**Tracked robot chassis: product brief**

**Who and why**
- Schools, university labs and small workshops order from our catalogue. They want a ready-to-drive, radio-controlled carrier on two rubber tracks, to which they add their own equipment.

**Business**
- 200 a year.
- Build cost at most €1,600; tooling at most €20,000 in all.

**Carrying**
- 10 kg payload on a flat deck, at least 300 x 450 mm clear.
- At least four spare M4 fixing points for accessories.
- Payload outlet: 24 V, at least 1 A, with a serial line.

**Driving, with full payload**
- At least 1 m/s on the level; turns on the spot on concrete.
- Climbs, stops and holds on 30 degrees.
- Survives driving off a 100 mm kerb.
- At least 50 mm ground clearance.
- 24 V electrics, 410 W at rated drive load, payload outlet excluded.
- Two hours of level driving per charge.

**Size and mass**
- Within 650 x 550 x 260 mm, for a car boot or store shelf.
- At most 30 kg without payload, for a two-person lift.

**Safety**
- Stop button on the machine, protected from knocks.
- Pressing it, losing radio or a flat battery must stop the chassis and hold it, also on the slope.

**Surroundings**
- Yards, grass and workshop floors; dust and rain showers, no immersion; up to 35 °C.

**Upkeep**
- Customers adjust and change tracks with hand tools, without opening the body.

**Design reasoning**

## What 30 degrees and a kerb ask

The layout estimate is 24 kg. I use 27 kg for loads, so 37 kg (363 N) with payload.

- **Climb:** 363 × sin 30° plus drag of a tenth of the load on the slope, 31 N, gives 213 N. The belt's pitch line is at 97 mm radius: 213 × 0.097 / 2 = 10.3 N m per sprocket.
- **Hold:** 363 × 0.5 × 0.097 / 2 = 8.8 N m each.
- **Turn on the spot:** with friction 0.8 and 358 mm of track on the floor, scrub is 0.8 × 363 × 0.358 / 4 = 26 N m. Over 428 mm between tracks that is 61 N; with 18 N drag, 7.7 N m per sprocket.
- **Kerb:** one wheel may land alone. I take 2.7 kN at the middle of its track, an estimate still to be tested.

## Choices that set the layout

| Question | Chosen | Rejected | Why |
|---|---|---|---|
| Track support | One sprocket and one idler per side | Sprung road wheels between them | More arms, bearings and springs against the €1,600; the price is a harder ride |
| Holding on a slope | Planetary gear with power-off brake | Self-locking worm | A worm that holds itself is under 50% efficient: 129 W at the sprocket would need over 258 W per motor |
| Motor position | In line across the hull | Lengthwise with bevel gears | Two 176 mm units fit with 5 mm between them; no extra gears |
| Sprocket support | Its own bearing | Gearbox shaft alone | The track's middle is 35.5 mm beyond the gearbox face, too far out for 2.7 kN on a small gearbox |
| Body | Folded, welded sheet steel | Machined aluminium frame | No tooling, little machining |

The motors fix the hull's width at 340 mm. With 70 mm tracks the chassis is 498 mm wide.

## Getting torque to the track

Each 24 V, 150 W motor has a 25:1 gearbox: 10.5 N m rated, 20 N m peak, 120 rpm. The brake gives 0.6 × 25 = 15 N m at the sprocket.

The motor enters through the side wall from outside, and its flange stays there. Four M6 screws pass through bearing housing and flange into a 6 mm doubler. The shaft centres the housing before they are tightened, so the weldment doesn't set the alignment.

A steel hub runs in a double-row 25 x 52 mm bearing with 15 kN static rating. At peak torque the key carries 20 / 0.007 = 2.9 kN over 20 x 2 mm, about 71 MPa.

The sprocket has 20 teeth, the track 43 pitches of 30.5 mm. The tooth gaps are open to the outside until the clamp plate shuts them, so the track slides on sideways. An aramid ply on the pitch line keeps the belt from stretching.

## Keeping the track on

The idler's 29 mm groove guides the 28 mm lugs on both sides. The sprocket has an inner flange, and its clamp plate is the outer one: without it a slack track could slide off and take that side's brake with it. The plate is 184 mm across, covers 10 of the lugs' 13 mm and stays 3 mm clear of lugs and belt. Should it take the whole 182 N sideways on 30 degrees, two of the webs between its slots carry 182 × 32 = 5,800 N mm, or 82 MPa. 5052-H32 yields above 130 MPa; a 2 mm plate would see 185 MPa, so it is 3 mm thick.

The track must still be kept tight. I set 600 N for both runs together; peak torque changes the difference between them by 20 / 0.097 = 206 N, so neither goes slack.

The axle sits on an aluminium slider inside the wall. A bolt in the front wall draws it forward and the track draws it back, 10 mm each way from the middle, and two M6 screws clamp it. A key reaches both through the idler's slots, so the lid stays shut. A 4 mm doubler spreads the wheel load to the front wall and the floor's bend. A small plate behind each tension bolt leads its pull into that doubler, past the 1.5 mm wall.

On the kerb, the axle's 15 mm seat carries 2,700 × 25 = 67,500 N mm at its step, or 205 MPa. C45 yields above 300 MPa. The step is drawn sharp: it needs a fillet within the bearing's 0.6 mm corner, and a fatigue sum for repeated drops.

## Where the tooling money goes

An endless track can't be cut from stock, so the track gets the mould. Everything else is made without dedicated tooling.

| Pieces | Material | Process | What it asks of the shape |
|---|---|---|---|
| Pan, control panel, floor rails, lid ribs | DC01 steel, 1.5 to 2 mm | Laser, fold, powder coat | One inner bend radius, 2 mm |
| End walls, lid | DC01, 1.5 mm | Laser, powder coat | Flat |
| Clamp plates | 5052-H32, 3 mm | Laser, powder coat | Flat |
| Rims, doublers | S235, 2 to 6 mm | Laser, powder coat | Flat; drive threads cut after welding |
| Track | Natural rubber on aramid ply | Moulded on a drum, four outer slides | Tapered bars and lugs |
| Sprocket, idler | PA6 | Turned, milled | Round profiles, slots open to a cutter |
| Drive hub, idler axle | C45 | Turned, milled; hub broached | Keyway open at both ends |
| Bearing housing | 6061-T6 | Turned, milled, anodised | Face and bores in one chucking |
| Tension slider | 6061-T6, 20 mm | Laser, drilled, tapped | Bolt in the middle plane, so one piece serves both sides |
| Bearing spacer | 11SMnPb30 | Turned | Plain tube |
| Battery tray, straps, electronics plate | 5052-H32, 2 mm | Laser, folded where needed | Flat blanks |
| Gaskets, battery pad | Foam, card | Laser | Flat |
| Drive board | FR4 | Etched, placed | Four layers |

## Power, stopping and heat

A 25.2 V, 12 Ah pack lies ahead of the middle and balances the motors. A 30 A fuse and a contactor feed the drive board. The stop button cuts the contactor's coil and both brake coils directly, whatever the controller does; the controller drops them too when radio fails. The button's head stands 4 mm proud of the rear wall, less than its 5 mm travel, and 20 mm inside the tracks' ends.

Motor leads are 2.5 mm², the battery's main leads 4 mm². No cable crosses a moving joint, and there are no hoses.

Each gear motor loses 60 W at its rating. A filtered 60 mm fan behind each, with conduction into the wall, takes an estimated 1.3 W/K: 60 / 1.3 = 46 K rise.

## Building and servicing it

1. Weld the hull, tap the drive doublers, coat, set the rivet nuts.
2. Fit fans, then motors and bearing cartridges from outside.
3. Fit sliders with their axles from inside, clamp screws and tension bolts from outside.
4. Push the sprockets onto their studs; loop each track round its loose idler, push both on, bolt the idler, screw on the clamp plate and tension.
5. Fit panel parts, electronics, battery and lid.

To change a track, ease the clamp screws, slacken the bolt, undo the sprocket's six nuts, lift off the clamp plate and take off the idler with the track.

## Check against the brief

| Target | Verdict |
|---|---|
| 200 a year | Not shown: one mould must give 400 tracks, about two a working day; its cycle is to be agreed with the moulder |
| €1,600 and €20,000 | Not costed; sheet hull, no road wheels and a single mould serve them. Due before release: a mould quote and a priced parts list, with the handset and charger that the model lacks |
| 10 kg, 300 x 450 mm deck | Area met: 340 x 510 mm, screw heads only at the corners. Two ribs carry a load in the middle; sag to be tested, above all near the ends |
| Four M4 points | Met: four spare |
| Payload outlet | Met: 24 V, 1.5 A, serial |
| 1 m/s | Met: 2π × 0.097 × 2 = 1.2 m/s |
| Turn on the spot | 7.7 of 10.5 N m; to be tested on concrete |
| Climb 30° | 10.3 of 10.5 N m rated, 20 peak: thin for long climbs. If measured weight and drag ask more, the gear ratio must rise, for which 1.2 m/s leaves room. Grip to be tested |
| Hold 30° | Torque met: 15 against 8.8 N m |
| Kerb | To be tested, above all the side walls and the idler axle's M12 joint |
| 50 mm clearance | Met: 58 mm at the nose |
| Envelope | Met: 572 x 498 x 236 mm, and 582 mm long with the idlers fully forward |
| 30 kg | Estimated 24 to 27 kg; to be weighed |
| 24 V, 410 W | Not shown: 2 × 8 A × 24 V = 384 W, plus about 20 W for coils, fans and logic, leaves 6 W for losses in bridges and leads, still to be worked out |
| Two hours | 36 N × 1.2 m/s = 43 W at the tracks, so about 100 W. Charged to 28.7 V, the 302 Wh pack holds about 272 Wh: 2.7 hours; to be tested |
| Stop button protected | Met against walls: 20 mm inside the tracks' ends. A narrow post could still press it, which stops the chassis; the button needs a guard ring |
| Stop and hold | Stop button and flat battery: the brakes fall in without the controller. Radio loss and stopping on the slope to be tested |
| Dust, rain, 35 °C | To be tested; about 81 °C at the motor |
| Track work from outside | Met: tension bolt, clamp screws, idler bolt and sprocket nuts are all reached there with spanner and hex key |

Weak spots, all still open:
- Four screws squeeze the lid's gasket only near the corners. It is meant to keep out dust and showers, and the floor has drain holes. A spray test must show whether it needs more screws.
- If a loose track got past the sprocket's outer flange on 30 degrees, the other side's brake alone would give 15 / 0.097 = 155 N against 182 N, and its track grips with only 0.8 × 363 × cos 30° / 2 = 126 N, so the chassis could run away downhill even with a stronger brake. Before release a test must show that the flange keeps a slack track on, and that mud still leaves the tooth gaps, which it shuts on the outside. If the flange fails, a keeper outside the belt must be added.
- The tooth gaps are nearly 8 mm wider than the lugs at the rim, so the track can shift when the drive reverses. The mud trial must also settle how far they can narrow.
- The idler is 10 mm smaller than the sprocket, so the deck leans 1.6 degrees nose down. A 190 mm idler would level it; whether that is wanted is a question for the buyer.

design.py (build123d, millimetres) builds the pieces and their assembly, and ends with product, the parts list, where each made piece names the folder of its shop programs. Its other words: bodies: what moves as one, the first standing still; joins: how the copies of a body hold; joints: a tree, each at 0 in the pose drawn; flexible: thin and springy; stops: copies that meet at the end of a range; couples: gears, screws, belts and cables; rolls: how it runs on the floor; cables: drawn only; order: each copy with the way it comes from, and how far; show: about six seconds of the product at work; along: threaded on before the wire is fixed; bends: pressed aside as the other moves; carries: the load of its use; yearly: how many are made in a year; spec: the ratings, loads, sizes and flows of such a product; drives: what moves each axis; tools: tool points with their payload. Part 1 of 3:

FILE: design.py
import math

from build123d import *

# Places are given in the hull's frame: origin in the middle of its underside, idlers toward -y, left side toward +x.

SIDES = (1, -1)  # left, right
UP = (Align.CENTER, Align.CENTER, Align.MIN)
DOWN = (Align.CENTER, Align.CENTER, Align.MAX)
CLEAR_M4, CLEAR_M5, CLEAR_M6, CLEAR_M8 = 4.5, 5.5, 6.6, 9
LEAD_IN = 0.5

# Hull
HULL_L, HULL_W, HULL_H = 510, 340, 157
WALL, END_T, BEND_R = 2, 1.5, 2  # floor and sides, end walls
WALL_X, WALL_Y = HULL_W / 2, HULL_L / 2
PAN_L, INNER_W = HULL_L - 2 * END_T, HULL_W - 2 * WALL
RIM_W, RIM_T = 20, 2
RIM_X, RIM_Y = (INNER_W - RIM_W) / 2, (PAN_L - RIM_W) / 2
DRIVE_DOUBLER_T, IDLER_DOUBLER_T, DOUBLER_R = 6, 4, 5
DOUBLER_FOOT, DRIVE_DOUBLER_TOP, DRIVE_DOUBLER_AHEAD = WALL + BEND_R, 92, 40  # the doublers reach from the floor's bend to the front wall or the control panel
IDLER_DOUBLER_TOP, IDLER_DOUBLER_WAIST, IDLER_DOUBLER_TAIL = (2, 72), (-36, 24), (-74, 12)  # corners ahead of the axle and above it
WELD_PLAY = 1  # of two openings that are welded in line, only one locates and the other is so much larger
DRAIN_D, DRAIN_STEP = 6, (260, 490)  # in the floor's corners
RAIL_X, RAIL_Y, RAIL_L, RAIL_W, RAIL_H, RAIL_T = 60, -36, 320, 30, 16, 1.5
RIVET_NUT_HOLE, RIVET_NUT_HEAD, RIVET_NUT_HT = 6, 9, 1
RIVET_NUT_L, RIVET_NUT_NECK, RIVET_NUT_DEPTH = 12.2, 3.2, 11.2  # as set; closed at the end, so that the lid's spare holes lead nowhere

# Lid
LID_T, LID_R, LID_INSET = 1.5, 1, 10
LID_Z = HULL_H + RIVET_NUT_HT
LID_X, LID_Y = WALL_X - LID_INSET, WALL_Y - LID_INSET
LID_SCREWS = [(x, y) for y in (-LID_Y, LID_Y) for x in (LID_X, -LID_X)]
LID_HOLES = LID_SCREWS + [(LID_X, 0), (-LID_X, 0), (0, -LID_Y), (0, LID_Y)]
LID_RIB_Y, LID_RIB_L, LID_RIB_W, LID_RIB_H = 55, 284, 16, 24  # two angles under the payload
GASKET_T, GASKET_W, GASKET_INSET, GASKET_HOLE = 1.5, 20, 1, 10  # squeezed by a third at the four screws and less between them: a dust seal

# Running gear
SPROCKET_R, IDLER_R = 95, 90
SPROCKET_Y, SPROCKET_Z, WHEEL_BASE = 170, 40, 358
IDLER_Y, IDLER_Z = SPROCKET_Y - WHEEL_BASE, SPROCKET_Z + SPROCKET_R - IDLER_R  # the upper run is parallel to the lid
NOSE_DOWN = 2 * math.degrees(math.atan((SPROCKET_R - IDLER_R) / WHEEL_BASE))
TRACK_X = 214
WHEEL_TURN = 2
SPROCKET_TURN = {1: WHEEL_TURN, -1: WHEEL_TURN + 90}
WHEEL_CHAMFER = 1

# Track
TRACK_W, BELT_T, PITCHES = 70, 4, 43
CLEAT_H, CLEAT_BASE, CLEAT_TOP, CLEAT_BASE_W, CLEAT_TOP_W, CLEAT_R = 10.5, 15, 11, 69, 65, 1
CORD_W, CORD_T = 67, 0.8  # the ply on the pitch line that keeps the belt from stretching
FLIGHT_W = 1  # a fine groove across the belt between each two lugs, left by the rib of the mould that carries the cord
NOTCHES, NOTCH_STEP, NOTCH_R, NOTCH_DEPTH = 3, 17, 5, 4
RIBS, RIB_STEP, RIB_W, RIB_H = 5, 2.6, 1.6, 0.6
LUG_H, LUG_BASE, LUG_TOP, LUG_BASE_W, LUG_TOP_W, LUG_R = 13, 18, 10, 28, 24, 1.5
SPROCKET_WRAP = math.radians(180 + NOSE_DOWN) * (SPROCKET_R + BELT_T / 2)
IDLER_WRAP = math.radians(180 - NOSE_DOWN) * (IDLER_R + BELT_T / 2)
TRACK_LENGTH = SPROCKET_WRAP + IDLER_WRAP + 2 * WHEEL_BASE
TRACK_PITCH = TRACK_LENGTH / PITCHES

# Sprocket: z from its inner face outward
SPROCKET_X, SPROCKET_W, GUIDE_T = 189, 42, 5
TEETH, ROOT_R, GAP_ROOT, GAP_FLANK, GAP_R = 20, 78.5, 15, 18, 3
TROUGH_IN, TROUGH_OUT, TROUGH_DEPTH = 44, 65, 3
SPROCKET_BOSS_Z = 42
POCKET_D, POCKET_DEPTH = 136, 25
SLOTS, SLOT_W, SPROCKET_SLOT_R, SPROCKET_SLOT_ARC = 6, 11, 55, 24
STUDS, STUD_CIRCLE = 6, 56
CLAMP_PLATE_D, CLAMP_PLATE_T = 184, 3  # it lies on boss and rim, and is the outer flange that keeps a slack track on

# Idler: z from its middle plane
IDLER_W, DISH_R, DISH_DEPTH = 70, 76, 15
IDLER_BOSS_R, IDLER_BOSS_H = 37, 5
IDLER_HUB = IDLER_W / 2 - DISH_DEPTH + IDLER_BOSS_H
IDLER_SLOT_R, IDLER_SLOT_ARC = 52, 23
GROOVE_W, GROOVE_R = LUG_BASE_W + 1, 68  # it guides the track by its lugs
IDLER_BEARING = (15, 35, 11)  # 6202-2RS
IDLER_SEAT = IDLER_BEARING[1] - 0.2  # still tight when the nylon is warm and wet
IDLER_BORE, IDLER_RELIEF_D, IDLER_RELIEF = 21, 30, 1.5  # the bore keeps the loose spacer in line for the axle; the reliefs clear the inner rings
SPACER_D, SPACER_BORE, SPACER_L, SPACER_CHAMFER = 20, 15.2, 2 * (IDLER_HUB - IDLER_BEARING[2]), 0.3
IDLER_SHOULDER = SPACER_L / 2 - 0.1  # the spacer sets the bearings apart, and the nylon has room to swell between them

# Idler axle: z from the slider's face outward
INSIDE_X = WALL_X - WALL - IDLER_DOUBLER_T
COLLAR_D, COLLAR_T, COLLAR_FLATS, AXLE_STEP_D = 32, 10, 24, 20  # the collar stands on the slider, and its flats run in the doubler's slot
AXLE_SEAT = IDLER_BEARING[0] - 0.02
AXLE_SHOULDER, AXLE_END = TRACK_X - IDLER_HUB - INSIDE_X, TRACK_X + IDLER_HUB - INSIDE_X - 0.5
AXLE_THREAD, AXLE_PITCH, AXLE_TAIL, AXLE_PLAIN, TAIL_CHAMFER = 12, 1.75, 40, 18, 1.2  # M12
END_THREAD, END_PITCH, END_TAP_DRILL, END_TAPPED, END_DRILLED = 8, 1.25, 6.8, 20, 25  # M8

# Tensioner, with places ahead of the axle and above it
TRAVEL, SLOT_PLAY, SLOT_CORNER_R = 10, 0.5, 2  # the travel is each way
TENSION_SLOT = (2 * TRAVEL + COLLAR_D, COLLAR_FLATS + SLOT_PLAY)
TENSION_X, TENSION_THREAD, TENSION_PITCH, TENSION_BOLT_L = 154, 8, 1.25, 40
TENSION_TAPPED, TENSION_DRILLED = 35, 39
TENSION_DOUBLER_W, TENSION_DOUBLER_H, TENSION_DOUBLER_R = 22, 28, 10  # behind the front wall; it leads the bolt's pull into the idler doubler
CLAMP_THREAD, CLAMP_ANGLES = 6, (60, 180)  # two M6 clamp the slider; a key reaches both through the idler's slots
CLAMP_SCREWS = [(IDLER_SLOT_R * math.cos(math.radians(a)), IDLER_SLOT_R * math.sin(math.radians(a))) for a in CLAMP_ANGLES]
CLAMP_SLOT = (2 * TRAVEL + CLEAR_M6, CLEAR_M6)
SLIDER_T = 2 * (INSIDE_X - TENSION_X)  # the bolt lies in its middle plane, so that one piece serves both sides
SLIDER_AHEAD, SLIDER_BEHIND, SLIDER_H, SLIDER_R, SLIDER_HOLE = 50, 38, 32, 3, 12.2
SLIDER_POST_W, SLIDER_FOOT, SLIDER_COVER = 20, 38, (48, 14)  # the covers shut the clamp screws' slots

# Gear motor: z from its mounting face outward. It goes in through the wall from outside, and its flange stays there
GEARBOX_SQUARE, GEARBOX_FLANGE_T, GEARBOX_L, PILOT_D, PILOT_L = 70, 8, 48, 55, 3
MOTOR_D, MOTOR_L, BRAKE_D, BRAKE_L, ENCODER_D, ENCODER_L = 63, 100, 52, 20, 44, 8
MOTOR_TAIL, OUTLET = GEARBOX_L + MOTOR_L, (10, 4.5, 6)  # the leads leave beside the brake, within the motor's outline
SHAFT_D, SHAFT_L, CARRIER_D, CARRIER_T, CARRIER_Z = 14, 34, 30, 4, 12
KEY_B, KEY_L, KEY_Z, KEYWAY_SHAFT, KEYWAY_HUB = 5, 25, 19.5, 3, 2.3  # DIN 6885 A 5 x 5 x 25
MOUNT_STEP, MOUNT_THREAD = 58, 6  # four M6 on a circle of 82
WALL_HOLE, DRIVE_GASKET_T = MOTOR_D + 0.6, 0.5
DRIVE_X = WALL_X + DRIVE_GASKET_T + GEARBOX_FLANGE_T

# Bearing housing and hub: z from the gearbox's face outward
HUB_BEARING, BEARING_Z = (25, 52, 20.6), 8  # 3205-2RS, two rows; the outer row's pressure line meets the axis under the track's middle
HOUSING_SQUARE, HOUSING_CORNER_R, HOUSING_FLANGE_T = 72, 7, 8
HOUSING_D, HOUSING_L, LIP_D, LIP_T = 62, 37.5, 38, 1.5
PILOT_SEAT, PILOT_DEPTH = PILOT_D + 0.2, PILOT_L + 0.5  # the shaft centres the housing before it is screwed down; the pilot's play is more than all run-outs together
SEAL = (32, 45, 7)
HUB_START, HUB_FLANGE_Z, HUB_FLANGE_D, HUB_FLANGE_T = 4, 38.5, 70, 7
HUB_SEAT, HOUSING_SEAT = HUB_BEARING[0] + 0.01, HUB_BEARING[1]  # k5 and H7: only the turning ring is pressed
HUB_SHOULDER, HUB_END = BEARING_Z + HUB_BEARING[2], HUB_FLANGE_Z + HUB_FLANGE_T
HUB_RELIEF_D, HUB_RELIEF_DEPTH = 19, 11
CLIP_GROOVE_D, CLIP_GROOVE_W, CLIP_T = 23.9, 1.3, 1.2  # DIN 471 25 x 1.2
BORE_GROOVE_D, BORE_GROOVE_W, BORE_CLIP_T = 55, 2.15, 2  # DIN 472 52 x 2
STUD_THREAD, STUD_PITCH, STUD_HEAD, STUD_L = 5, 0.8, 11.2, 25  # ISO 10642 M5
SPROCKET_SEAT_D, SPROCKET_SEAT_Z = HUB_FLANGE_D + 0.2, DRIVE_X + HUB_END - SPROCKET_X

# Battery
DECK_Z, ALU_T = WALL + RAIL_H + RIVET_NUT_HT, 2
DECK_TOP = DECK_Z + ALU_T
BATTERY_Y, BATTERY = -110, (200, 110, 70)
PAD_T, PAD_SQUEEZED, PAD_INSET, BATTERY_PLAY = 6, 4, 5, 2
BATTERY_Z = DECK_TOP + PAD_SQUEEZED
TRAY_W, TRAY_L, TRAY_LIP, TRAY_SCREW_STEP = BATTERY[0] + BATTERY_PLAY + 2 * ALU_T, 160, 22, 140
STRAP_W, STRAP_SPAN, STRAP_H = 25, BATTERY[1] + BATTERY_PLAY + 2 * ALU_T, BATTERY[2] + PAD_SQUEEZED + ALU_T
BATTERY_PORT_X, BATTERY_PORT_Z, BATTERY_PORT_L = 30, 37, 8

# Electronics plate, with places on it
PLATE_Y, PLATE_W, PLATE_L, PLATE_SCREW_STEP = 58, 292, 124, 110
CLINCH_HOLE, STANDOFF_D, STANDOFF_L = 5.4, 4.2, 10
FUSE_BOX_AT, FUSE_BOX, FUSE_BOX_STEP, FUSE_STEP = (-111, -33), (44, 46, 22), 54, (22, 30)
CONTACTOR_AT, CONTACTOR_D, CONTACTOR_H, CONTACTOR_STEP = (-98, 27), 38, 42, 50
CONTACTOR_STUD_STEP, COIL_STEP, FOOT_T, TERMINAL_H = 18, 24, 4, 10
HOLDER_AT, HOLDER, HOLDER_STEP = (104, -52), (30, 12, 16), 42  # the charging lead's fuse
RECEIVER_AT, RECEIVER, TAPE_T = (100, -12), (26, 46, 14), 1
P_CLIP_X, P_CLIP_Y, P_CLIP_D, P_CLIP_T, P_CLIP_REACH = 126, 34, 4.2, 1.2, 10
CLINCH_NUTS = [
    *[(FUSE_BOX_AT[0] + s * FUSE_BOX_STEP / 2, FUSE_BOX_AT[1]) for s in SIDES],
    *[(CONTACTOR_AT[0], CONTACTOR_AT[1] + s * CONTACTOR_STEP / 2) for s in SIDES],
    *[(HOLDER_AT[0] + s * HOLDER_STEP / 2, HOLDER_AT[1]) for s in SIDES],
    *[(s * (P_CLIP_X + P_CLIP_REACH), P_CLIP_Y) for s in SIDES],
]
RAIL_HOLES = [BATTERY_Y - TRAY_SCREW_STEP / 2, BATTERY_Y + TRAY_SCREW_STEP / 2, PLATE_Y - PLATE_SCREW_STEP / 2, PLATE_Y + PLATE_SCREW_STEP / 2]

# Drive board and its connectors: length, width, height, depth of the mouth, pin pitch
BOARD_W, BOARD_L, BOARD_T, BOARD_R, BOARD_HOLE, BOARD_HOLE_STEP = 140, 94, 1.6, 3, 3.2, (130, 84)
BOARD_Z = DECK_Z + STANDOFF_L
BOARD_TOP = BOARD_Z + BOARD_T
BOARD_HOLES = [(a * BOARD_HOLE_STEP[0] / 2, b * BOARD_HOLE_STEP[1] / 2) for a in SIDES for b in SIDES]
XT60, XT30 = (15.5, 8.1, 15.7, 7.5, 7.2), (10.2, 5.2, 10.7, 5.5, 5)
XH2, XH3, XH4, XH5, XH6 = [(2.5 * pins + 2.4, 5.8, 7, 5, 2.5) for pins in range(2, 7)]  # each job has its own number of pins
SHROUD, PLUG_GRIP, XT60_PIN, XT30_PIN = 0.8, 7, 4.5, 1.8
SUPPLY_SOCKET = (-61, -26, 90)  # x, y and turn on the board
MOTOR_SOCKETS = [(s * 27, 39, 0) for s in SIDES]
SIGNAL_SOCKETS = [(63, 26, 90), (-63, 26, 90), (63, -7, 90)]  # left encoder, right encoder, receiver
BRAKE_SOCKETS, FAN_SOCKETS = [(s * 63, 11, 90) for s in SIDES], [(s * 54, 41, 0) for s in SIDES]
CONTROL_SOCKET, PORT_SOCKET = (-63, -6, 90), (63, -25, 90)

# Control panel: a channel behind a window in the rear wall. The stop button stands less than its travel proud of that wall, and well inside the tracks
PANEL_Z, PANEL_H, PANEL_T, RECESS, WINDOW_W, WINDOW_R = 108, 60, 1.5, 35, 290, 3
PANEL_Y, PANEL_DEEP = WALL_Y - RECESS, RECESS + PANEL_T - END_T
STOP_X, SWITCH_X, METER_X, CHARGE_X, PAYLOAD_X, AERIAL_X = -105, -48, 8, 62, 98, 130
STOP_HOLE, GX_HOLE, AERIAL_HOLE = 22.3, 16.2, 6.5  # 22 mm button, GX16 sockets, SMA jack
SWITCH_CUT, METER_CUT = (19.4, 13), (45.5, 26.5)
VENTS, VENT_STEP, VENT_W, VENT_L, VENT_Z = 41, 7, 4, 21, 20  # the air leaves downward through the recess's roof

# A fan behind each motor
FAN_X, FAN_Z = 82, 42
FAN_S, FAN_T, FAN_STEP, FAN_HOLE, FAN_FLANGE, FAN_BORE, FAN_HUB, FAN_STRUT = 60, 25, 50, 4.3, 4, 57, 31, 3
FILTER_S, FILTER_T, FILTER_BASE, FILTER_SLOTS, FILTER_SLOT_STEP = 64, 8, 3, 9, 6
FAN_SCREW_D, FAN_SCREW_L = 4.8, 13


# ---------------------------------------------------------------- hull


def channel(width, height, t):
    """A folded U on its back, open toward +y."""
    with BuildSketch() as section:
        Rectangle(width, height, align=(Align.CENTER, Align.MIN))
        fillet(section.vertices().group_by(Axis.Y)[0], BEND_R + t)
        with Locations((0, t)):
            RectangleRounded(width - 2 * t, 2 * height, BEND_R, align=(Align.CENTER, Align.MIN), mode=Mode.SUBTRACT)
    return section.sketch


def tension_slots(play=0):
    """For the axle's collar and the two clamp screws; x forward from the axle."""
    with BuildSketch() as slots:
        RectangleRounded(*[size + play for size in TENSION_SLOT], SLOT_CORNER_R)
        with Locations(*CLAMP_SCREWS):
            SlotOverall(*[size + play for size in CLAMP_SLOT])
    return slots.sketch


def make_hull_pan():
    with BuildPart() as pan:
        with BuildSketch(Plane.XZ):
            add(channel(HULL_W, HULL_H, WALL))
        extrude(amount=PAN_L / 2, both=True)
        with BuildSketch(Plane.YZ):
            with Locations((SPROCKET_Y, SPROCKET_Z)):
                Circle(WALL_HOLE / 2)
                with GridLocations(MOUNT_STEP, MOUNT_STEP, 2, 2):
                    Circle(CLEAR_M6 / 2)
            with Locations((IDLER_Y, IDLER_Z)):
                add(mirror(tension_slots(WELD_PLAY), Plane.YZ, mode=Mode.PRIVATE))
        extrude(amount=HULL_W, both=True, mode=Mode.SUBTRACT)
        with GridLocations(*DRAIN_STEP, 2, 2):
            Hole(DRAIN_D / 2)
    return pan.part


def end_wall_outline():
    with BuildSketch() as outline:
        Rectangle(HULL_W, HULL_H, align=(Align.CENTER, Align.MIN))
        fillet(outline.vertices().group_by(Axis.Y)[0], BEND_R + WALL)
    return outline.sketch


def make_front_wall():
    with BuildPart() as wall:
        with BuildSketch():
            add(end_wall_outline())
            with Locations(*[(s * TENSION_X, IDLER_Z) for s in SIDES]):
                Circle(CLEAR_M8 / 2, mode=Mode.SUBTRACT)
        extrude(amount=END_T)
    return wall.part


def make_rear_wall():
    with BuildPart() as wall:
        with BuildSketch():
            add(end_wall_outline())
            with Locations((0, PANEL_Z)):
                RectangleRounded(WINDOW_W, PANEL_H - 2 * PANEL_T, WINDOW_R, mode=Mode.SUBTRACT)
            with Locations(*[(s * FAN_X, FAN_Z) for s in SIDES]):
                Circle(FAN_BORE / 2, mode=Mode.SUBTRACT)
                with GridLocations(FAN_STEP, FAN_STEP, 2, 2):
                    Circle(CLEAR_M5 / 2, mode=Mode.SUBTRACT)
        extrude(amount=END_T)
    return wall.part


def panel_openings():
    with BuildSketch() as openings:
        for x, d in ((STOP_X, STOP_HOLE), (CHARGE_X, GX_HOLE), (PAYLOAD_X, GX_HOLE), (AERIAL_X, AERIAL_HOLE)):
            with Locations((x, 0)):
                Circle(d / 2)
        for x, cut in ((SWITCH_X, SWITCH_CUT), (METER_X, METER_CUT)):
            with Locations((x, 0)):
                Rectangle(*cut)
    return openings.sketch


def vent_row():
    with BuildSketch() as vents:
        with GridLocations(VENT_STEP, 0, VENTS, 1):
            SlotOverall(VENT_L, VENT_W, rotation=90)
    return vents.sketch


def make_control_panel():
    """Built on its back, with its roof toward -y. It also ties the two drive doublers together."""
    with BuildPart() as panel:
        with BuildSketch(Plane.YZ):
            add(channel(PANEL_H, PANEL_DEEP, PANEL_T))
        extrude(amount=INNER_W / 2, both=True)
        extrude(panel_openings(), PANEL_T, both=True, mode=Mode.SUBTRACT)
        with BuildSketch(Plane.XZ):
            with Locations((0, VENT_Z)):
                add(vent_row())
        extrude(amount=PANEL_H, mode=Mode.SUBTRACT)
    return panel.part


def make_side_rim():
    with BuildPart() as rim:
        Box(RIM_W, PAN_L, RIM_T, align=UP)
        with Locations(*[(LID_X - RIM_X, y) for y in (-LID_Y, 0, LID_Y)]):
            Hole(RIVET_NUT_HOLE / 2)
    return rim.part


def make_end_rim():
    with BuildPart() as rim:
        Box(INNER_W - 2 * RIM_W, RIM_W, RIM_T, align=UP)
        with Locations((0, LID_Y - RIM_Y)):
            Hole(RIVET_NUT_HOLE / 2)
    return rim.part


def make_drive_doubler():
    """x forward from the sprocket's axis."""
    behind = PANEL_Y - PANEL_T - SPROCKET_Y
    with BuildPart() as doubler:
        with BuildSketch() as plate:
            with Locations((-behind, DOUBLER_FOOT - SPROCKET_Z)):
                Rectangle(behind + DRIVE_DOUBLER_AHEAD, DRIVE_DOUBLER_TOP - DOUBLER_FOOT, align=(Align.MIN, Align.MIN))
            fillet(plate.vertices().group_by(Axis.X)[-1], DOUBLER_R)
        extrude(amount=DRIVE_DOUBLER_T)
        Hole((WALL_HOLE + WELD_PLAY) / 2)
        with GridLocations(MOUNT_STEP, MOUNT_STEP, 2, 2):
            Hole(MOUNT_THREAD / 2)
    return doubler.part


def make_idler_doubler():
    """x forward from the axle."""
    front, foot, (waist, _), (tail, half) = PAN_L / 2 + IDLER_Y, DOUBLER_FOOT - IDLER_Z, IDLER_DOUBLER_WAIST, IDLER_DOUBLER_TAIL
    with BuildPart() as doubler:
        with BuildSketch() as plate:
            Polygon((front, foot), (front, IDLER_DOUBLER_TOP[1]), IDLER_DOUBLER_TOP, IDLER_DOUBLER_WAIST, (tail, half), (tail, -half), (waist, foot), align=None)
            fillet(plate.vertices().sort_by(Axis.X)[:-2], DOUBLER_R)
            add(tension_slots(), mode=Mode.SUBTRACT)
        extrude(amount=IDLER_DOUBLER_T)
    return doubler.part


def make_tension_doubler():
    """x from the tension bolt toward the idler doubler, from whose plate it is cut."""
    with BuildPart() as doubler:
        with BuildSketch() as plate:
            with Locations((INSIDE_X - TENSION_X, 0)):
                Rectangle(TENSION_DOUBLER_W, TENSION_DOUBLER_H, align=(Align.MAX, Align.CENTER))
            fillet(plate.vertices().group_by(Axis.X)[0], TENSION_DOUBLER_R)
        extrude(amount=IDLER_DOUBLER_T)
        Hole((CLEAR_M8 + WELD_PLAY) / 2)
    return doubler.part


def make_floor_rail():
    """Built on its back; it is welded to the floor with its legs down."""
    with BuildPart() as rail:
        with BuildSketch(Plane.XZ):
            add(channel(RAIL_W, RAIL_H, RAIL_T))
        extrude(amount=RAIL_L / 2, both=True)
        with Locations(*[(0, y - RAIL_Y) for y in RAIL_HOLES]):
            Hole(RIVET_NUT_HOLE / 2)
    return rail.part


def make_lid():
    with BuildPart() as lid:
        with BuildSketch():
            RectangleRounded(HULL_W, HULL_L, LID_R)
        extrude(amount=LID_T)
        with Locations(*LID_HOLES):
            Hole(CLEAR_M4 / 2)
    return lid.part


def make_lid_rib():
    """Built on the leg that is welded to the lid; the other stands at x = 0."""
    with BuildPart() as rib:
        with BuildSketch(Plane.XZ) as angle:
            Polygon((0, 0), (LID_RIB_W, 0), (LID_RIB_W, LID_T), (LID_T, LID_T), (LID_T, LID_RIB_H), (0, LID_RIB_H), align=None)
            for corner, radius in (((LID_T, LID_T), BEND_R), ((0, 0), BEND_R + LID_T)):
                fillet(angle.vertices().sort_by_distance(corner)[0], radius)
        extrude(amount=LID_RIB_L / 2, both=True)
    return rib.part


def make_lid_gasket():
    w, l = HULL_W - 2 * GASKET_INSET, HULL_L - 2 * GASKET_INSET
    with BuildPart() as gasket:
        with BuildSketch():
            RectangleRounded(w, l, LID_R)
            RectangleRounded(w - 2 * GASKET_W, l - 2 * GASKET_W, LID_R, mode=Mode.SUBTRACT)
        extrude(amount=GASKET_T)
        with Locations(*LID_HOLES):
            Hole(GASKET_HOLE / 2)
    return gasket.part


# ---------------------------------------------------------------- track and wheels

IDLER_IN_TRACK = (-WHEEL_BASE, IDLER_Z - SPROCKET_Z)  # the track's origin is the sprocket's axis


def on_track(run):
    """The place on the belt's inner face so far round from the sprocket's top, rearward first; its y points out of the loop."""
    run %= TRACK_LENGTH
    if run < SPROCKET_WRAP + WHEEL_BASE:
        centre, radius, wrap, start = (0, 0), SPROCKET_R, SPROCKET_WRAP, 0
    else:
        centre, radius, wrap, start = IDLER_IN_TRACK, IDLER_R, IDLER_WRAP, 180 + NOSE_DOWN
        run -= SPROCKET_WRAP + WHEEL_BASE
    turn = start + math.degrees(min(run, wrap) / (radius + BELT_T / 2))
    return Pos(*centre) * Rot(Z=-turn) * Pos(max(run - wrap, 0), radius)


CLEAT_RUNS = [math.radians(WHEEL_TURN) * (SPROCKET_R + BELT_T / 2) + k * TRACK_PITCH for k in range(PITCHES)]


def track_outline(out):
    """The loop's outline, so far outside the belt's inner face."""
    a, b, c, d, e, f = [
        (on_track(run) * Pos(0, out)).position
        for run in (0, SPROCKET_WRAP / 2, SPROCKET_WRAP, SPROCKET_WRAP + WHEEL_BASE, SPROCKET_WRAP + WHEEL_BASE + IDLER_WRAP / 2, TRACK_LENGTH - WHEEL_BASE)
    ]
    with BuildSketch() as outline:
        with BuildLine():
            ThreePointArc(a, b, c)
            Line(c, d)
            ThreePointArc(d, e, f)
            Line(f, a)
        make_face()
    return outline.sketch


def tapered_block(height, base, top, base_w, top_w, edge_r):
    """A block that stands on y = 0; its foot runs 1 into the belt."""
    length, width = base + (base - top) / height, base_w + (base_w - top_w) / height
    with BuildPart() as block:
        with Locations((0, -1)):
            Wedge(length, height + 1, width, (length - top) / 2, (width - top_w) / 2, (length + top) / 2, (width + top_w) / 2, align=(Align.CENTER, Align.MIN, Align.CENTER))
        fillet(block.faces().sort_by(Axis.Y)[-1].edges(), edge_r)
    return block.part


def track_cleat():
    with BuildPart() as cleat:
        add(tapered_block(CLEAT_H, CLEAT_BASE, CLEAT_TOP, CLEAT_BASE_W, CLEAT_TOP_W, CLEAT_R))
        with BuildSketch(Plane.YZ):
            with Locations((CLEAT_H - NOTCH_DEPTH + NOTCH_R, 0)):
                with GridLocations(0, NOTCH_STEP, 1, NOTCHES):
                    Circle(NOTCH_R)
        extrude(amount=CLEAT_BASE, both=True, mode=Mode.SUBTRACT)
    return cleat.part


def make_track_cord():
    with BuildPart() as cord:
        with BuildSketch(Plane.XY.offset(-CORD_W / 2)):
            add(track_outline((BELT_T + CORD_T) / 2))
            add(track_outline((BELT_T - CORD_T) / 2), mode=Mode.SUBTRACT)
        extrude(amount=CORD_W)
    return cord.part


def track_form():
    """The rubber with its cord, as it comes out of the mould."""
    cleat, lug = Pos(0, BELT_T) * track_cleat(), Rot(Z=180) * tapered_block(LUG_H, LUG_BASE, LUG_TOP, LUG_BASE_W, LUG_TOP_W, LUG_R)
    ribs = [on_track(run + TRACK_PITCH / 2 + (k - (RIBS - 1) / 2) * RIB_STEP) * Pos(0, BELT_T + RIB_H / 4) for run in CLEAT_RUNS for k in range(RIBS)]
    with BuildSketch() as flights:
        with Locations(*[on_track(run + TRACK_PITCH / 2) for run in CLEAT_RUNS]):
            Rectangle(FLIGHT_W, BELT_T)
        add(track_outline((BELT_T - CORD_T) / 2), mode=Mode.INTERSECT)
    with BuildPart() as track:
        with BuildSketch(Plane.XY.offset(-TRACK_W / 2)):
            add(track_outline(BELT_T))
            with Locations(*ribs):
                Trapezoid(RIB_W, 1.5 * RIB_H, 65)
            add(track_outline(0), mode=Mode.SUBTRACT)
            add(flights.sketch, mode=Mode.SUBTRACT)
        extrude(amount=TRACK_W)
        with Locations(*[on_track(run) for run in CLEAT_RUNS]):
            add([cleat, lug])
    return track.part


def make_track():
    with BuildPart() as track:
        add(track_form())
        add(make_track_cord(), mode=Mode.SUBTRACT)
    return track.part


def half_section(points):
    """The closed outline (radius, z) of a turned piece, in the plane XZ."""
    with BuildSketch(Plane.XZ) as section:
        with BuildLine():
            Polyline(*points, close=True)
        make_face()
    return section.sketch


def web_slots(radius, arc):
    with BuildSketch() as slots:
        for k in range(SLOTS):
            with BuildLine(mode=Mode.PRIVATE) as middle:
                CenterArc((0, 0), radius, k * 360 / SLOTS - arc / 2, arc)
            SlotArc(middle.wire(), SLOT_W)
    return slots.sketch


def sprocket_pocket():
    """Radius and z from the inner face to the hub's seat."""
    pocket, seat, c = POCKET_D / 2, SPROCKET_SEAT_D / 2, WHEEL_CHAMFER
    return [(pocket + c, 0), (pocket, c), (pocket, POCKET_DEPTH), (seat + c, POCKET_DEPTH), (seat, POCKET_DEPTH + c), (seat, SPROCKET_SEAT_Z), (0, SPROCKET_SEAT_Z)]


def tooth_gap():
    """x from the root outward, to past the teeth's tips."""
    reach = SPROCKET_R + GAP_R - ROOT_R
    mouth = GAP_ROOT / 2 + reach * math.tan(math.radians(GAP_FLANK))
    with BuildSketch() as gap:
        Polygon((0, -GAP_ROOT / 2), (reach, -mouth), (reach, mouth), (0, GAP_ROOT / 2), align=None)
        fillet(gap.vertices().group_by(Axis.X)[0], GAP_R)
    return gap.sketch


def make_sprocket():
    floor = SPROCKET_W - TROUGH_DEPTH
    with BuildPart() as sprocket:
        revolve(half_section([
            *reversed(sprocket_pocket()), (SPROCKET_R - WHEEL_CHAMFER, 0), (SPROCKET_R, WHEEL_CHAMFER), (SPROCKET_R, SPROCKET_W - LEAD_IN), (SPROCKET_R - LEAD_IN, SPROCKET_W),
            (TROUGH_OUT + TROUGH_DEPTH, SPROCKET_W), (TROUGH_OUT, floor), (TROUGH_IN, floor), (TROUGH_IN - SPROCKET_BOSS_Z + floor, SPROCKET_BOSS_Z), (0, SPROCKET_BOSS_Z),
        ]), Axis.Z)
        with BuildSketch(Plane.XY.offset(GUIDE_T)):
            with PolarLocations(ROOT_R, TEETH):
                add(tooth_gap())
        extrude(amount=SPROCKET_W, mode=Mode.SUBTRACT)
        extrude(web_slots(SPROCKET_SLOT_R, SPROCKET_SLOT_ARC), SPROCKET_W, both=True, mode=Mode.SUBTRACT)
        with PolarLocations(STUD_CIRCLE / 2, STUDS):
            Hole(CLEAR_M5 / 2)
    return sprocket.part


def make_clamp_plate():
    with BuildPart() as plate:
        Cylinder(CLAMP_PLATE_D / 2, CLAMP_PLATE_T, align=UP)
        extrude(web_slots(SPROCKET_SLOT_R, SPROCKET_SLOT_ARC), CLAMP_PLATE_T, both=True, mode=Mode.SUBTRACT)
        with PolarLocations(STUD_CIRCLE / 2, STUDS):
            Hole(CLEAR_M5 / 2)
    return plate.part


def make_idler():
    face, floor, seat = IDLER_W / 2, IDLER_W / 2 - DISH_DEPTH, IDLER_SEAT / 2
    half = [
        (IDLER_BORE / 2, IDLER_SHOULDER - IDLER_RELIEF), (IDLER_RELIEF_D / 2, IDLER_SHOULDER - IDLER_RELIEF), (IDLER_RELIEF_D / 2, IDLER_SHOULDER),
        (seat, IDLER_SHOULDER), (seat, IDLER_HUB - LEAD_IN), (seat + LEAD_IN, IDLER_HUB),
        (IDLER_BOSS_R, IDLER_HUB), (IDLER_BOSS_R + IDLER_BOSS_H, floor), (DISH_R - DISH_DEPTH, floor), (DISH_R, face),
        (IDLER_R - LEAD_IN, face), (IDLER_R, face - LEAD_IN), (IDLER_R, GROOVE_W / 2 + WHEEL_CHAMFER), (IDLER_R - WHEEL_CHAMFER, GROOVE_W / 2), (GROOVE_R, GROOVE_W / 2),
    ]
    with BuildPart() as idler:
        revolve(half_section(half + [(r, -z) for r, z in reversed(half)]), Axis.Z)
        extrude(web_slots(IDLER_SLOT_R, IDLER_SLOT_ARC), IDLER_W, both=True, mode=Mode.SUBTRACT)
    return idler.part


def make_bearing_spacer():
    with BuildPart() as spacer:
        Cylinder(SPACER_D / 2, SPACER_L)
        Hole(SPACER_BORE / 2)
        chamfer(spacer.edges().filter_by(GeomType.CIRCLE), SPACER_CHAMFER)
    return spacer.part


def axle_outline():
    """Radius and z from the threaded tail to the outer end."""
    tail, collar, step, seat, c = AXLE_THREAD / 2, COLLAR_D / 2, AXLE_STEP_D / 2, AXLE_SEAT / 2, LEAD_IN
    return [
        (tail - TAIL_CHAMFER, -AXLE_TAIL), (tail, TAIL_CHAMFER - AXLE_TAIL), (tail, 0), (collar - c, 0), (collar, c), (collar, COLLAR_T - c), (collar - c, COLLAR_T),
        (step, COLLAR_T), (step, AXLE_SHOULDER), (seat, AXLE_SHOULDER), (seat, AXLE_END - c), (seat - c, AXLE_END),
    ]


def make_idler_axle():
    with BuildPart() as axle:
        revolve(half_section([(0, -AXLE_TAIL), *axle_outline(), (0, AXLE_END)]), Axis.Z)
        with Locations((0, 0, AXLE_END)):
            CounterSinkHole(END_THREAD / 2, END_THREAD / 2 + LEAD_IN, END_TAPPED, 90)
            Hole(END_TAP_DRILL / 2, END_DRILLED)
        with GridLocations(0, COLLAR_FLATS + COLLAR_D, 1, 2):
            Box(COLLAR_D, COLLAR_D, COLLAR_T, align=UP, mode=Mode.SUBTRACT)
    return axle.part


def slider_outline():
    """x forward from the axle. The post takes the wheel's overhang, from its clamp screw down to the floor's bend."""
    post, top = CLAMP_SCREWS[0]
    with BuildSketch() as outline:
        with Locations((SLIDER_AHEAD, 0)):
            Rectangle(SLIDER_AHEAD + SLIDER_BEHIND, SLIDER_H, align=(Align.MAX, Align.CENTER))
        with Locations((post, -SLIDER_FOOT)):
            Rectangle(SLIDER_POST_W, SLIDER_FOOT + top, align=(Align.CENTER, Align.MIN))
        with Locations(*CLAMP_SCREWS):
            Rectangle(*SLIDER_COVER)
        fillet(outline.vertices(), SLIDER_R)
    return outline.sketch


def make_tension_slider():
    with BuildPart() as slider:
        extrude(slider_outline(), SLIDER_T)
        Hole(SLIDER_HOLE / 2)
        with Locations(Pos(Z=SLIDER_T), Rot(X=180)):
            CounterSinkHole(SLIDER_HOLE / 2, SLIDER_HOLE / 2 + LEAD_IN, SLIDER_T, 90)
        with Locations(*CLAMP_SCREWS):
            Hole(CLAMP_THREAD / 2)
        with Locations(Plane.YZ.offset(SLIDER_AHEAD) * Pos(0, SLIDER_T / 2)):
            Hole(TENSION_THREAD / 2, TENSION_TAPPED)
            Hole((TENSION_THREAD - TENSION_PITCH) / 2, TENSION_DRILLED)
    return slider.part


# ---------------------------------------------------------------- drive


def housing_bore():
    """Radius and z from the gearbox's pilot through the seats of bearing and seal to the lip."""
    pilot, seat, seal, lip, c = PILOT_SEAT / 2, HOUSING_SEAT / 2, SEAL[1] / 2, LIP_D / 2, LEAD_IN
    return [
        (pilot + c, 0), (pilot, c), (pilot, PILOT_DEPTH), (seat + c, PILOT_DEPTH), (seat, PILOT_DEPTH + c), (seat, HUB_SHOULDER),
        (seal + 0.4, HUB_SHOULDER), (seal, HUB_SHOULDER + 1), (seal, HOUSING_L - LIP_T), (lip, HOUSING_L - LIP_T), (lip, HOUSING_L),
    ]


def make_bearing_housing():
    with BuildPart() as housing:
        with BuildSketch():
            RectangleRounded(HOUSING_SQUARE, HOUSING_SQUARE, HOUSING_CORNER_R)
        extrude(amount=HOUSING_FLANGE_T)
        Cylinder(HOUSING_D / 2, HOUSING_L, align=UP)
        chamfer(housing.edges().group_by(Axis.Z)[-1], LEAD_IN)
        revolve(half_section([(0, 0), *housing_bore(), (0, HOUSING_L)]), Axis.Z, mode=Mode.SUBTRACT)
        with Locations((0, 0, BEARING_Z)):  # circlip groove
            Cylinder(BORE_GROOVE_D / 2, BORE_GROOVE_W, align=DOWN, mode=Mode.SUBTRACT)
        with GridLocations(MOUNT_STEP, MOUNT_STEP, 2, 2):
            Hole(CLEAR_M6 / 2)
    return housing.part


def make_drive_gasket():
    with BuildPart() as gasket:
        with BuildSketch():
            RectangleRounded(HOUSING_SQUARE, HOUSING_SQUARE, HOUSING_CORNER_R)
        extrude(amount=DRIVE_GASKET_T)
        Hole(WALL_HOLE / 2)
        with GridLocations(MOUNT_STEP, MOUNT_STEP, 2, 2):
            Hole(CLEAR_M6 / 2)
    return gasket.part


def hub_outline():
    """Radius and z of the bearing seat, the seal's land and the flange."""
    seat, land, flange, c = HUB_SEAT / 2, SEAL[0] / 2, HUB_FLANGE_D / 2, LEAD_IN
    return [
        (seat - c, HUB_START), (seat, HUB_START + c), (seat, HUB_SHOULDER), (land - c, HUB_SHOULDER), (land, HUB_SHOULDER + 1.4), (land, HUB_FLANGE_Z),
        (flange - c, HUB_FLANGE_Z), (flange, HUB_FLANGE_Z + c), (flange, HUB_END - c), (flange - c, HUB_END),
    ]


def make_drive_hub():
    bore = SHAFT_D / 2
    with BuildPart() as hub:
        revolve(half_section([(bore, HUB_START + LEAD_IN), (bore + LEAD_IN, HUB_START), *hub_outline(), (bore, HUB_END)]), Axis.Z)
        with Locations((0, 0, HUB_END)):
            CounterSinkHole(HUB_RELIEF_D / 2, HUB_RELIEF_D / 2 + LEAD_IN, HUB_RELIEF_DEPTH, 90)
        with BuildSketch(Plane.XY.offset(BEARING_Z)):  # circlip groove
            Circle(HUB_SEAT)
            Circle(CLIP_GROOVE_D / 2, mode=Mode.SUBTRACT)
        extrude(amount=-CLIP_GROOVE_W, mode=Mode.SUBTRACT)
        with Locations((0, 0, HUB_START)):  # keyway, DIN 6885
            Box(bore + KEYWAY_HUB, KEY_B, HUB_END - HUB_RELIEF_DEPTH - HUB_START, align=(Align.MIN, Align.CENTER, Align.MIN), mode=Mode.SUBTRACT)
        with Locations(Pos(0, 0, HUB_FLANGE_Z) * Rot(X=180)):
            with PolarLocations(STUD_CIRCLE / 2, STUDS):
                CounterSinkHole(STUD_THREAD / 2, STUD_HEAD / 2, HUB_FLANGE_T, 90)
    return hub.part


def make_gearbox():
    with BuildPart() as box:
        with BuildSketch():
            RectangleRounded(GEARBOX_SQUARE, GEARBOX_SQUARE, 6)
        extrude(amount=-GEARBOX_FLANGE_T)
        Cylinder(MOTOR_D / 2, GEARBOX_L, align=DOWN)
        Cylinder(PILOT_D / 2, PILOT_L, align=UP)
        chamfer(box.edges().group_by(Axis.Z)[-1], LEAD_IN)
        with GridLocations(MOUNT_STEP, MOUNT_STEP, 2, 2):
            Hole(CLEAR_M6 / 2, GEARBOX_FLANGE_T)
        Cylinder(SHAFT_D / 2 + 0.05, 2 * CARRIER_Z, mode=Mode.SUBTRACT)
        with Locations((0, 0, -CARRIER_Z - CARRIER_T / 2)):
            Cylinder(CARRIER_D / 2 + 0.5, CARRIER_T + 0.1, mode=Mode.SUBTRACT)
    return box.part


def make_gearbox_shaft():
    with BuildPart() as shaft:
        with Locations((0, 0, -CARRIER_Z)):
            Cylinder(SHAFT_D / 2 - 0.01, SHAFT_L + CARRIER_Z, align=UP)
            Cylinder(CARRIER_D / 2, CARRIER_T, align=DOWN)  # the last stage's planet carrier
        chamfer(shaft.edges().group_by(Axis.Z)[-1], LEAD_IN)
        with BuildSketch(Plane.YZ.offset(SHAFT_D / 2)):
            with Locations((0, KEY_Z)):
                SlotOverall(KEY_L, KEY_B - 0.02, rotation=90)  # P9
        extrude(amount=-KEYWAY_SHAFT, mode=Mode.SUBTRACT)
    return shaft.part


def make_motor():
    with BuildPart() as motor:
        with Locations((0, 0, -GEARBOX_L)):
            Cylinder(MOTOR_D / 2, MOTOR_L, align=DOWN)
        fillet(motor.edges().filter_by(GeomType.CIRCLE), 2)
        with BuildSketch(Plane.XY.offset(-GEARBOX_L - 8), Plane.XY.offset(20 - MOTOR_TAIL)):  # seams of the end bells
            Circle(MOTOR_D / 2)
            Circle(MOTOR_D / 2 - 0.5, mode=Mode.SUBTRACT)
        extrude(amount=0.6, mode=Mode.SUBTRACT)
        with Locations((0, (MOTOR_D + BRAKE_D) / 4, -MOTOR_TAIL)):  # grommet of the two leads
            Box(*OUTLET, align=DOWN)
    return motor.part


def make_brake():
    """Springs press its disc; the coil lets it go."""
    with BuildPart() as brake:
        with Locations((0, 0, -MOTOR_TAIL)):
            Cylinder(BRAKE_D / 2, BRAKE_L, align=DOWN)
        chamfer(brake.edges().group_by(Axis.Z)[0], 1)
        with BuildSketch(Plane.XY.offset(-MOTOR_TAIL - 2)):  # the disc's gap, between plate and armature
            Circle(BRAKE_D / 2)
            Circle(BRAKE_D / 2 - 3, mode=Mode.SUBTRACT)
        extrude(amount=-2.5, mode=Mode.SUBTRACT)
    return brake.part


def make_encoder():
    with BuildPart() as cap:
        with Locations((0, 0, -MOTOR_TAIL - BRAKE_L)):
            Cylinder(ENCODER_D / 2, ENCODER_L, align=DOWN)
        fillet(cap.edges().group_by(Axis.Z)[0], 1.5)
    return cap.part


def make_parallel_key():
    with BuildPart() as key:
        with BuildSketch():
            SlotOverall(KEY_L, KEY_B)
        extrude(amount=KEY_B)
        chamfer(key.faces().sort_by(Axis.Z)[0].edges() + key.faces().sort_by(Axis.Z)[-1].edges(), 0.3)
    return key.part


def make_inner_ring(bore, outside, width):
    with BuildPart() as ring:
        Cylinder((bore + 0.32 * (outside - bore)) / 2, width, align=UP)
        Hole(bore / 2)
    return ring.part


def make_outer_ring(bore, outside, width):
    with BuildPart() as ring:
        Cylinder(outside / 2, width, align=UP)
        Hole((bore + 0.32 * (outside - bore)) / 2 + 0.03)
        with Locations((0, 0, 0), (0, 0, width)):  # the seals lie below the rings' faces
            Cylinder((bore + 0.76 * (outside - bore)) / 2, 0.6, mode=Mode.SUBTRACT)
    return ring.part


def make_shaft_seal():
    r, h, w = SEAL[0] / 2, (SEAL[1] - SEAL[0]) / 2, SEAL[2]
    case = [(0.93, 0), (1, 0.1), (1, 0.9), (0.93, 1), (0.76, 1), (0.72, 0.95), (0.72, 0.28)]
    lip = [(0.3, 0.28), (0.25, 0.42), (0.3, 0.56), (0.3, 0.76), (0.36, 0.8), (0.36, 0.88), (0.3, 0.95), (0.23, 0.95), (0, 0.72), (0.205, 0.28), (0.22, 0)]
    with BuildPart() as seal:
        revolve(half_section([(r + a * h, b * w) for a, b in case] + [(r + a * w, b * w) for a, b in lip]), Axis.Z)
    return seal.part


def make_circlip():
    inner, lug, band, gap, wide, eye = CLIP_GROOVE_D / 2, 4.4, 3, 4.2, 4, 2
    across = (gap + wide) / 2
    with BuildPart() as ring:
        with BuildSketch():
            with Locations((0, 0.2 * band)):
                Circle(inner + 0.8 * band)
            with Locations((-across, -0.6 * inner), (across, -0.6 * inner)):
                Rectangle(wide, inner + lug, align=(Align.CENTER, Align.MAX))
            Circle(inner + lug, mode=Mode.INTERSECT)
            Circle(inner, mode=Mode.SUBTRACT)
            Rectangle(gap, inner + 2 * lug, align=(Align.CENTER, Align.MAX), mode=Mode.SUBTRACT)
            with Locations(*[(s * across, -math.sqrt((inner + lug - eye) ** 2 - across**2)) for s in SIDES]):
                Circle(eye / 2, mode=Mode.SUBTRACT)
        extrude(amount=CLIP_T)
    return ring.part


def make_bore_circlip():
    outer, lug, band, gap, wide, eye = BORE_GROOVE_D / 2, 6.7, 4.7, 7.6, 6, 2.5
    across = (gap + wide) / 2
    with BuildPart() as ring:
        with BuildSketch():
            Circle(outer)
            with Locations((0, -0.2 * band)):
                Circle(outer - 0.8 * band, mode=Mode.SUBTRACT)
            with Locations((0, lug - outer + 1)):
                Rectangle(gap + 2 * wide, lug, align=(Align.CENTER, Align.MAX))
            Circle(outer, mode=Mode.INTERSECT)
            Rectangle(gap, 2 * outer, align=(Align.CENTER, Align.MAX), mode=Mode.SUBTRACT)
            with Locations(*[(s * across, lug - outer - eye + 1) for s in SIDES]):
                Circle(eye / 2, mode=Mode.SUBTRACT)
        extrude(amount=BORE_CLIP_T)
    return ring.part


# ---------------------------------------------------------------- cooling


def make_fan_frame():
    """The air leaves at z = 0, toward -z."""
    with BuildPart() as frame:
        with BuildSketch(Plane.XY, Plane.XY.offset(FAN_T - FAN_FLANGE)):
            RectangleRounded(FAN_S, FAN_S, 4)
        extrude(amount=FAN_FLANGE)
        Cylinder(FAN_S / 2 - 0.2, FAN_T, align=UP)
        Hole(FAN_BORE / 2)
        Cylinder(FAN_HUB / 2, FAN_STRUT, align=UP)
        with PolarLocations(FAN_HUB / 2 - 1, 3, -90):
            Box((FAN_BORE - FAN_HUB) / 2 + 1.5, 4, FAN_STRUT, align=(Align.MIN, Align.CENTER, Align.MIN))
        with GridLocations(FAN_STEP, FAN_STEP, 2, 2):
            Hole(FAN_HOLE / 2)
    return frame.part


def make_fan_rotor():
    tall = FAN_T - FAN_STRUT - 1
    with BuildPart() as rotor:
        Cylinder(FAN_HUB / 2, tall)
        with PolarLocations(FAN_HUB / 2 - 3, 7):
            with Locations(Rot(X=-28)):
                Box(FAN_BORE / 2, 1, 20, align=(Align.MIN, Align.CENTER, Align.CENTER))
        Cylinder(FAN_BORE / 2 - 0.8, tall, mode=Mode.INTERSECT)
    return rotor.part


def make_fan_filter():
    """A slotted guard with a foam mat in it, which isn't drawn"""
    with BuildPart() as guard:
        with BuildSketch():
            RectangleRounded(FILTER_S, FILTER_S, 5)
        extrude(amount=FILTER_BASE)
        Cylinder(FILTER_S / 2 - 2, FILTER_T, align=UP)
        chamfer(guard.edges().group_by(Axis.Z)[-1], 1)
        Cylinder(FAN_BORE / 2 - 1, FILTER_T - 2, align=UP, mode=Mode.SUBTRACT)
        with BuildSketch():
            with GridLocations(0, FILTER_SLOT_STEP, 1, FILTER_SLOTS):
                Rectangle(FAN_BORE, FILTER_SLOT_STEP - 1.5)
            Circle(FAN_BORE / 2 - 1, mode=Mode.INTERSECT)
        extrude(amount=FILTER_T, mode=Mode.SUBTRACT)
        with GridLocations(FAN_STEP, FAN_STEP, 2, 2):
            Hole(CLEAR_M5 / 2)
    return guard.part


# ---------------------------------------------------------------- battery and electronics


def make_battery_tray():
    with BuildPart() as tray:
        with BuildSketch(Plane.XZ):
            add(channel(TRAY_W, TRAY_LIP, ALU_T))
        extrude(amount=TRAY_L / 2, both=True)
        with GridLocations(2 * RAIL_X, TRAY_SCREW_STEP, 2, 2):
            Hole(CLEAR_M4 / 2)
    return tray.part

def make_battery_strap():
    leg, foot = STRAP_SPAN / 2, TRAY_L / 2
    with BuildPart() as strap:
        with BuildSketch(Plane.YZ) as hat:
            half = [(leg - ALU_T, STRAP_H - ALU_T), (leg - ALU_T, 0), (foot, 0), (foot, ALU_T), (leg, ALU_T), (leg, STRAP_H)]
            Polygon(*half, *[(-y, z) for y, z in reversed(half)], align=None)
            for corners, radius in (((half[0], half[4]), BEND_R), ((half[1], half[5]), BEND_R + ALU_T)):
                fillet([v for v in hat.vertices() if any(math.dist((abs(v.X), v.Y), p) < 0.01 for p in corners)], radius)
        extrude(amount=STRAP_W / 2, both=True)
        with GridLocations(0, TRAY_SCREW_STEP, 1, 2):
            Hole(CLEAR_M4 / 2)
    return strap.part


def make_battery_pad():
    with BuildPart() as pad:
        with BuildSketch():
            RectangleRounded(BATTERY[0] - 2 * PAD_INSET, BATTERY[1] - 2 * PAD_INSET, PAD_INSET)
        extrude(amount=PAD_T)
    return pad.part


def make_electronics_plate():
    with BuildPart() as plate:
        with BuildSketch():
            RectangleRounded(PLATE_W, PLATE_L, DOUBLER_R)
        extrude(amount=ALU_T)
        with GridLocations(2 * RAIL_X, PLATE_SCREW_STEP, 2, 2):
            Hole(CLEAR_M4 / 2)
        with Locations(*CLINCH_NUTS):
            Hole(CLINCH_HOLE / 2)
        with Locations(*BOARD_HOLES):
            Hole(STANDOFF_D / 2)
    return plate.part


def make_drive_board():
    with BuildPart() as board:
        with BuildSketch():
            RectangleRounded(BOARD_W, BOARD_L, BOARD_R)
        extrude(amount=BOARD_T)
        with Locations(*BOARD_HOLES):
            Hole(BOARD_HOLE / 2)
        for (x, y, turn), kind, pin in [(SUPPLY_SOCKET, XT60, XT60_PIN)] + [(place, XT30, XT30_PIN) for place in MOTOR_SOCKETS]:
            with Locations(Location((x, y), turn)):
                with GridLocations(kind[4], 0, 2, 1):
                    Hole(pin / 2)
    return board.part


def keyed(kind, inset=0):
    """A connector's outline; the two cut corners are its key, at pin 1, which is minus."""
    with BuildSketch() as outline:
        Rectangle(kind[0] - 2 * inset, kind[1] - 2 * inset)
        chamfer(outline.vertices().group_by(Axis.X)[0], (kind[1] - 2 * inset) / 4)
    return outline.sketch


def make_socket(kind):
    with BuildPart() as socket:
        extrude(keyed(kind), kind[2])
        with BuildSketch(Plane.XY.offset(kind[2])):
            add(keyed(kind, SHROUD))
        extrude(amount=-kind[3], mode=Mode.SUBTRACT)
    return socket.part


def make_plug(kind):
    """z = 0 lies on the socket's mouth."""
    with BuildPart() as plug:
        extrude(keyed(kind), PLUG_GRIP)
        extrude(keyed(kind, SHROUD - 0.01), -kind[3])
        chamfer(plug.edges().group_by(Axis.Z)[0], 0.3)
    return plug.part


BATTERY_PORTS = [(kind, Plane((x, BATTERY[1] / 2 + BATTERY_PORT_L, BATTERY_PORT_Z), (-1, 0, 0), (0, 1, 0))) for kind, x in ((XT60, -BATTERY_PORT_X), (XT30, BATTERY_PORT_X))]


def make_battery():
    with BuildPart() as pack:
        Box(*BATTERY, align=UP)
        fillet(pack.edges(), 3)
        for kind, mouth in BATTERY_PORTS:  # discharge and charge sockets
            with BuildSketch(mouth):
                add(keyed(kind))
            extrude(amount=-BATTERY_PORT_L)
            with BuildSketch(mouth):
                add(keyed(kind, SHROUD))
            extrude(amount=-kind[3], mode=Mode.SUBTRACT)
    return pack.part


def terminal_stud():
    """An M5 stud with its nut."""
    with BuildPart() as stud:
        Cylinder(2.5, TERMINAL_H, align=UP)
        with BuildSketch():
            RegularPolygon(4, 6, major_radius=False)
        extrude(amount=0.6 * TERMINAL_H)
    return stud.part


FUSE, FUSE_BLADES = (19, 5, 12), (14.5, 0.7, 6.5)  # ATO
FUSE_SLOT = (FUSE_BLADES[0], FUSE_BLADES[1] - 0.04, FUSE_BLADES[2])  # sprung contacts


def make_fuse_box():
    stud = terminal_stud()
    with BuildPart() as box:
        Box(*FUSE_BOX, align=UP)
        fillet(box.edges().filter_by(Axis.Z), 3)
        with BuildSketch():
            SlotCenterToCenter(FUSE_BOX_STEP, 11)
        extrude(amount=FOOT_T)
        with GridLocations(FUSE_BOX_STEP, 0, 2, 1):
            Hole(CLEAR_M4 / 2)
        with Locations((0, 0, FUSE_BOX[2])):
            with GridLocations(*FUSE_STEP, 2, 2):  # plus and minus in front, the two fused ways behind
                add(stud)
            with GridLocations(FUSE_STEP[0], 0, 2, 1):
                Box(*FUSE_SLOT, align=DOWN, mode=Mode.SUBTRACT)
    return box.part


def make_fuse_holder():
    with BuildPart() as holder:
        Box(*HOLDER, align=UP)
        fillet(holder.edges().filter_by(Axis.Z), 2)
        with BuildSketch():
            SlotCenterToCenter(HOLDER_STEP, 11)
        extrude(amount=FOOT_T)
        with GridLocations(HOLDER_STEP, 0, 2, 1):
            Hole(CLEAR_M4 / 2)
        with Locations((0, 0, HOLDER[2])):
            Box(*FUSE_SLOT, align=DOWN, mode=Mode.SUBTRACT)
    return holder.part


def make_fuse():
    with BuildPart() as fuse:
        Box(*FUSE, align=UP)
        chamfer(fuse.edges().group_by(Axis.Z)[-1], 0.6)
        Box(*FUSE_BLADES, align=DOWN)
        Box(4, FUSE[1], FUSE_BLADES[2], align=DOWN, mode=Mode.SUBTRACT)
    return fuse.part


def make_contactor():
    stud = terminal_stud()
    with BuildPart() as contactor:
        Cylinder(CONTACTOR_D / 2, CONTACTOR_H, align=UP)
        fillet(contactor.edges().group_by(Axis.Z)[-1], 2)
        with BuildSketch():
            SlotCenterToCenter(CONTACTOR_STEP, 12, rotation=90)
        extrude(amount=FOOT_T)
        with GridLocations(0, CONTACTOR_STEP, 1, 2):
            Hole(CLEAR_M4 / 2)
        with Locations((0, 0, CONTACTOR_H)):
            with GridLocations(0, CONTACTOR_STUD_STEP, 1, 2):
                add(stud)
            with GridLocations(COIL_STEP, 0, 2, 1):  # coil tabs
                Box(0.8, 6.3, TERMINAL_H, align=UP)
    return contactor.part


def make_receiver():
    with BuildPart() as receiver:
        Box(*RECEIVER, align=UP)
        fillet(receiver.edges().filter_by(Axis.Z), 2)
        chamfer(receiver.edges().group_by(Axis.Z)[-1], 1)
    return receiver.part


def make_receiver_tape():
    with BuildPart() as tape:
        Box(RECEIVER[0] - 2, RECEIVER[1] - 2, TAPE_T, align=UP)
    return tape.part


def make_p_clip():
    t, end = P_CLIP_T, P_CLIP_REACH + 5
    with BuildPart() as clip:
        with BuildSketch(Plane.XZ):
            with Locations((0, P_CLIP_D / 2 + t)):
                Circle(P_CLIP_D / 2 + t)
            Rectangle(end, 2 * t, align=(Align.MIN, Align.MIN))
            with Locations((0, P_CLIP_D / 2 + t)):
                Circle(P_CLIP_D / 2, mode=Mode.SUBTRACT)
        extrude(amount=5, both=True)
        fillet(clip.edges().filter_by(Axis.Z).group_by(Axis.X)[-1], 4)
        with Locations((P_CLIP_REACH, 0)):
            Hole(2.2)
    return clip.part


# ---------------------------------------------------------------- control panel's parts: z from its outer face outward

STOP_D, STOP_COLLAR, STOP_COLLAR_H, STOP_HEAD, STOP_HEAD_H, STOP_RISE, STOP_TRAVEL = 22, 29.5, 11, 40, 19, 39, 5
STOP_NECK, STOP_NUT_H, STOP_DEEP, STOP_BLOCK, STOP_WIRE_Z = 13, 6, 47, (9.7, 38), -39
SWITCH_RIM, SWITCH_BODY, SWITCH_DEEP, SWITCH_TAB_L, SWITCH_TABS, SWITCH_TILT = (21, 15, 2), (19.2, 13), 12.5, 7.5, (0, 7), 10
METER_BEZEL, METER_DEEP, METER_PIN_STEP, METER_PIN_L = (48, 29, 2.5), 18, 10, 5
GX_THREAD, GX_FRONT, GX_BACK, GX_BORE, GX_PIN_STEP, GX_CUP, GX_NUT_T, GX_NUT_Z = 16, 11.5, 7.5, 13.2, 7.6, 4.5, 2, 2
GX_CHARGE, GX_PAYLOAD = (2, 2, 0), (4, 1.5, 45)  # pins, their diameter, the first one's angle
SMA_THREAD, SMA_FRONT, SMA_BACK, SMA_NUT_T, AERIAL_D, AERIAL_L = 6.35, 9, 10, 2, 9, 45  # the aerial reaches out of the recess, and stays within the tracks' length


def make_stop_body():
    with BuildPart() as body:
        Cylinder(STOP_COLLAR / 2, STOP_COLLAR_H, align=UP)
        fillet(body.edges().group_by(Axis.Z)[-1], 1.2)
        Cylinder(STOP_D / 2, STOP_NECK, align=DOWN)
        with Locations((0, 0, STOP_COLLAR_H)):
            Cylinder(0.41 * STOP_D + 0.15, 2 * STOP_TRAVEL + 2, mode=Mode.SUBTRACT)
    return body.part
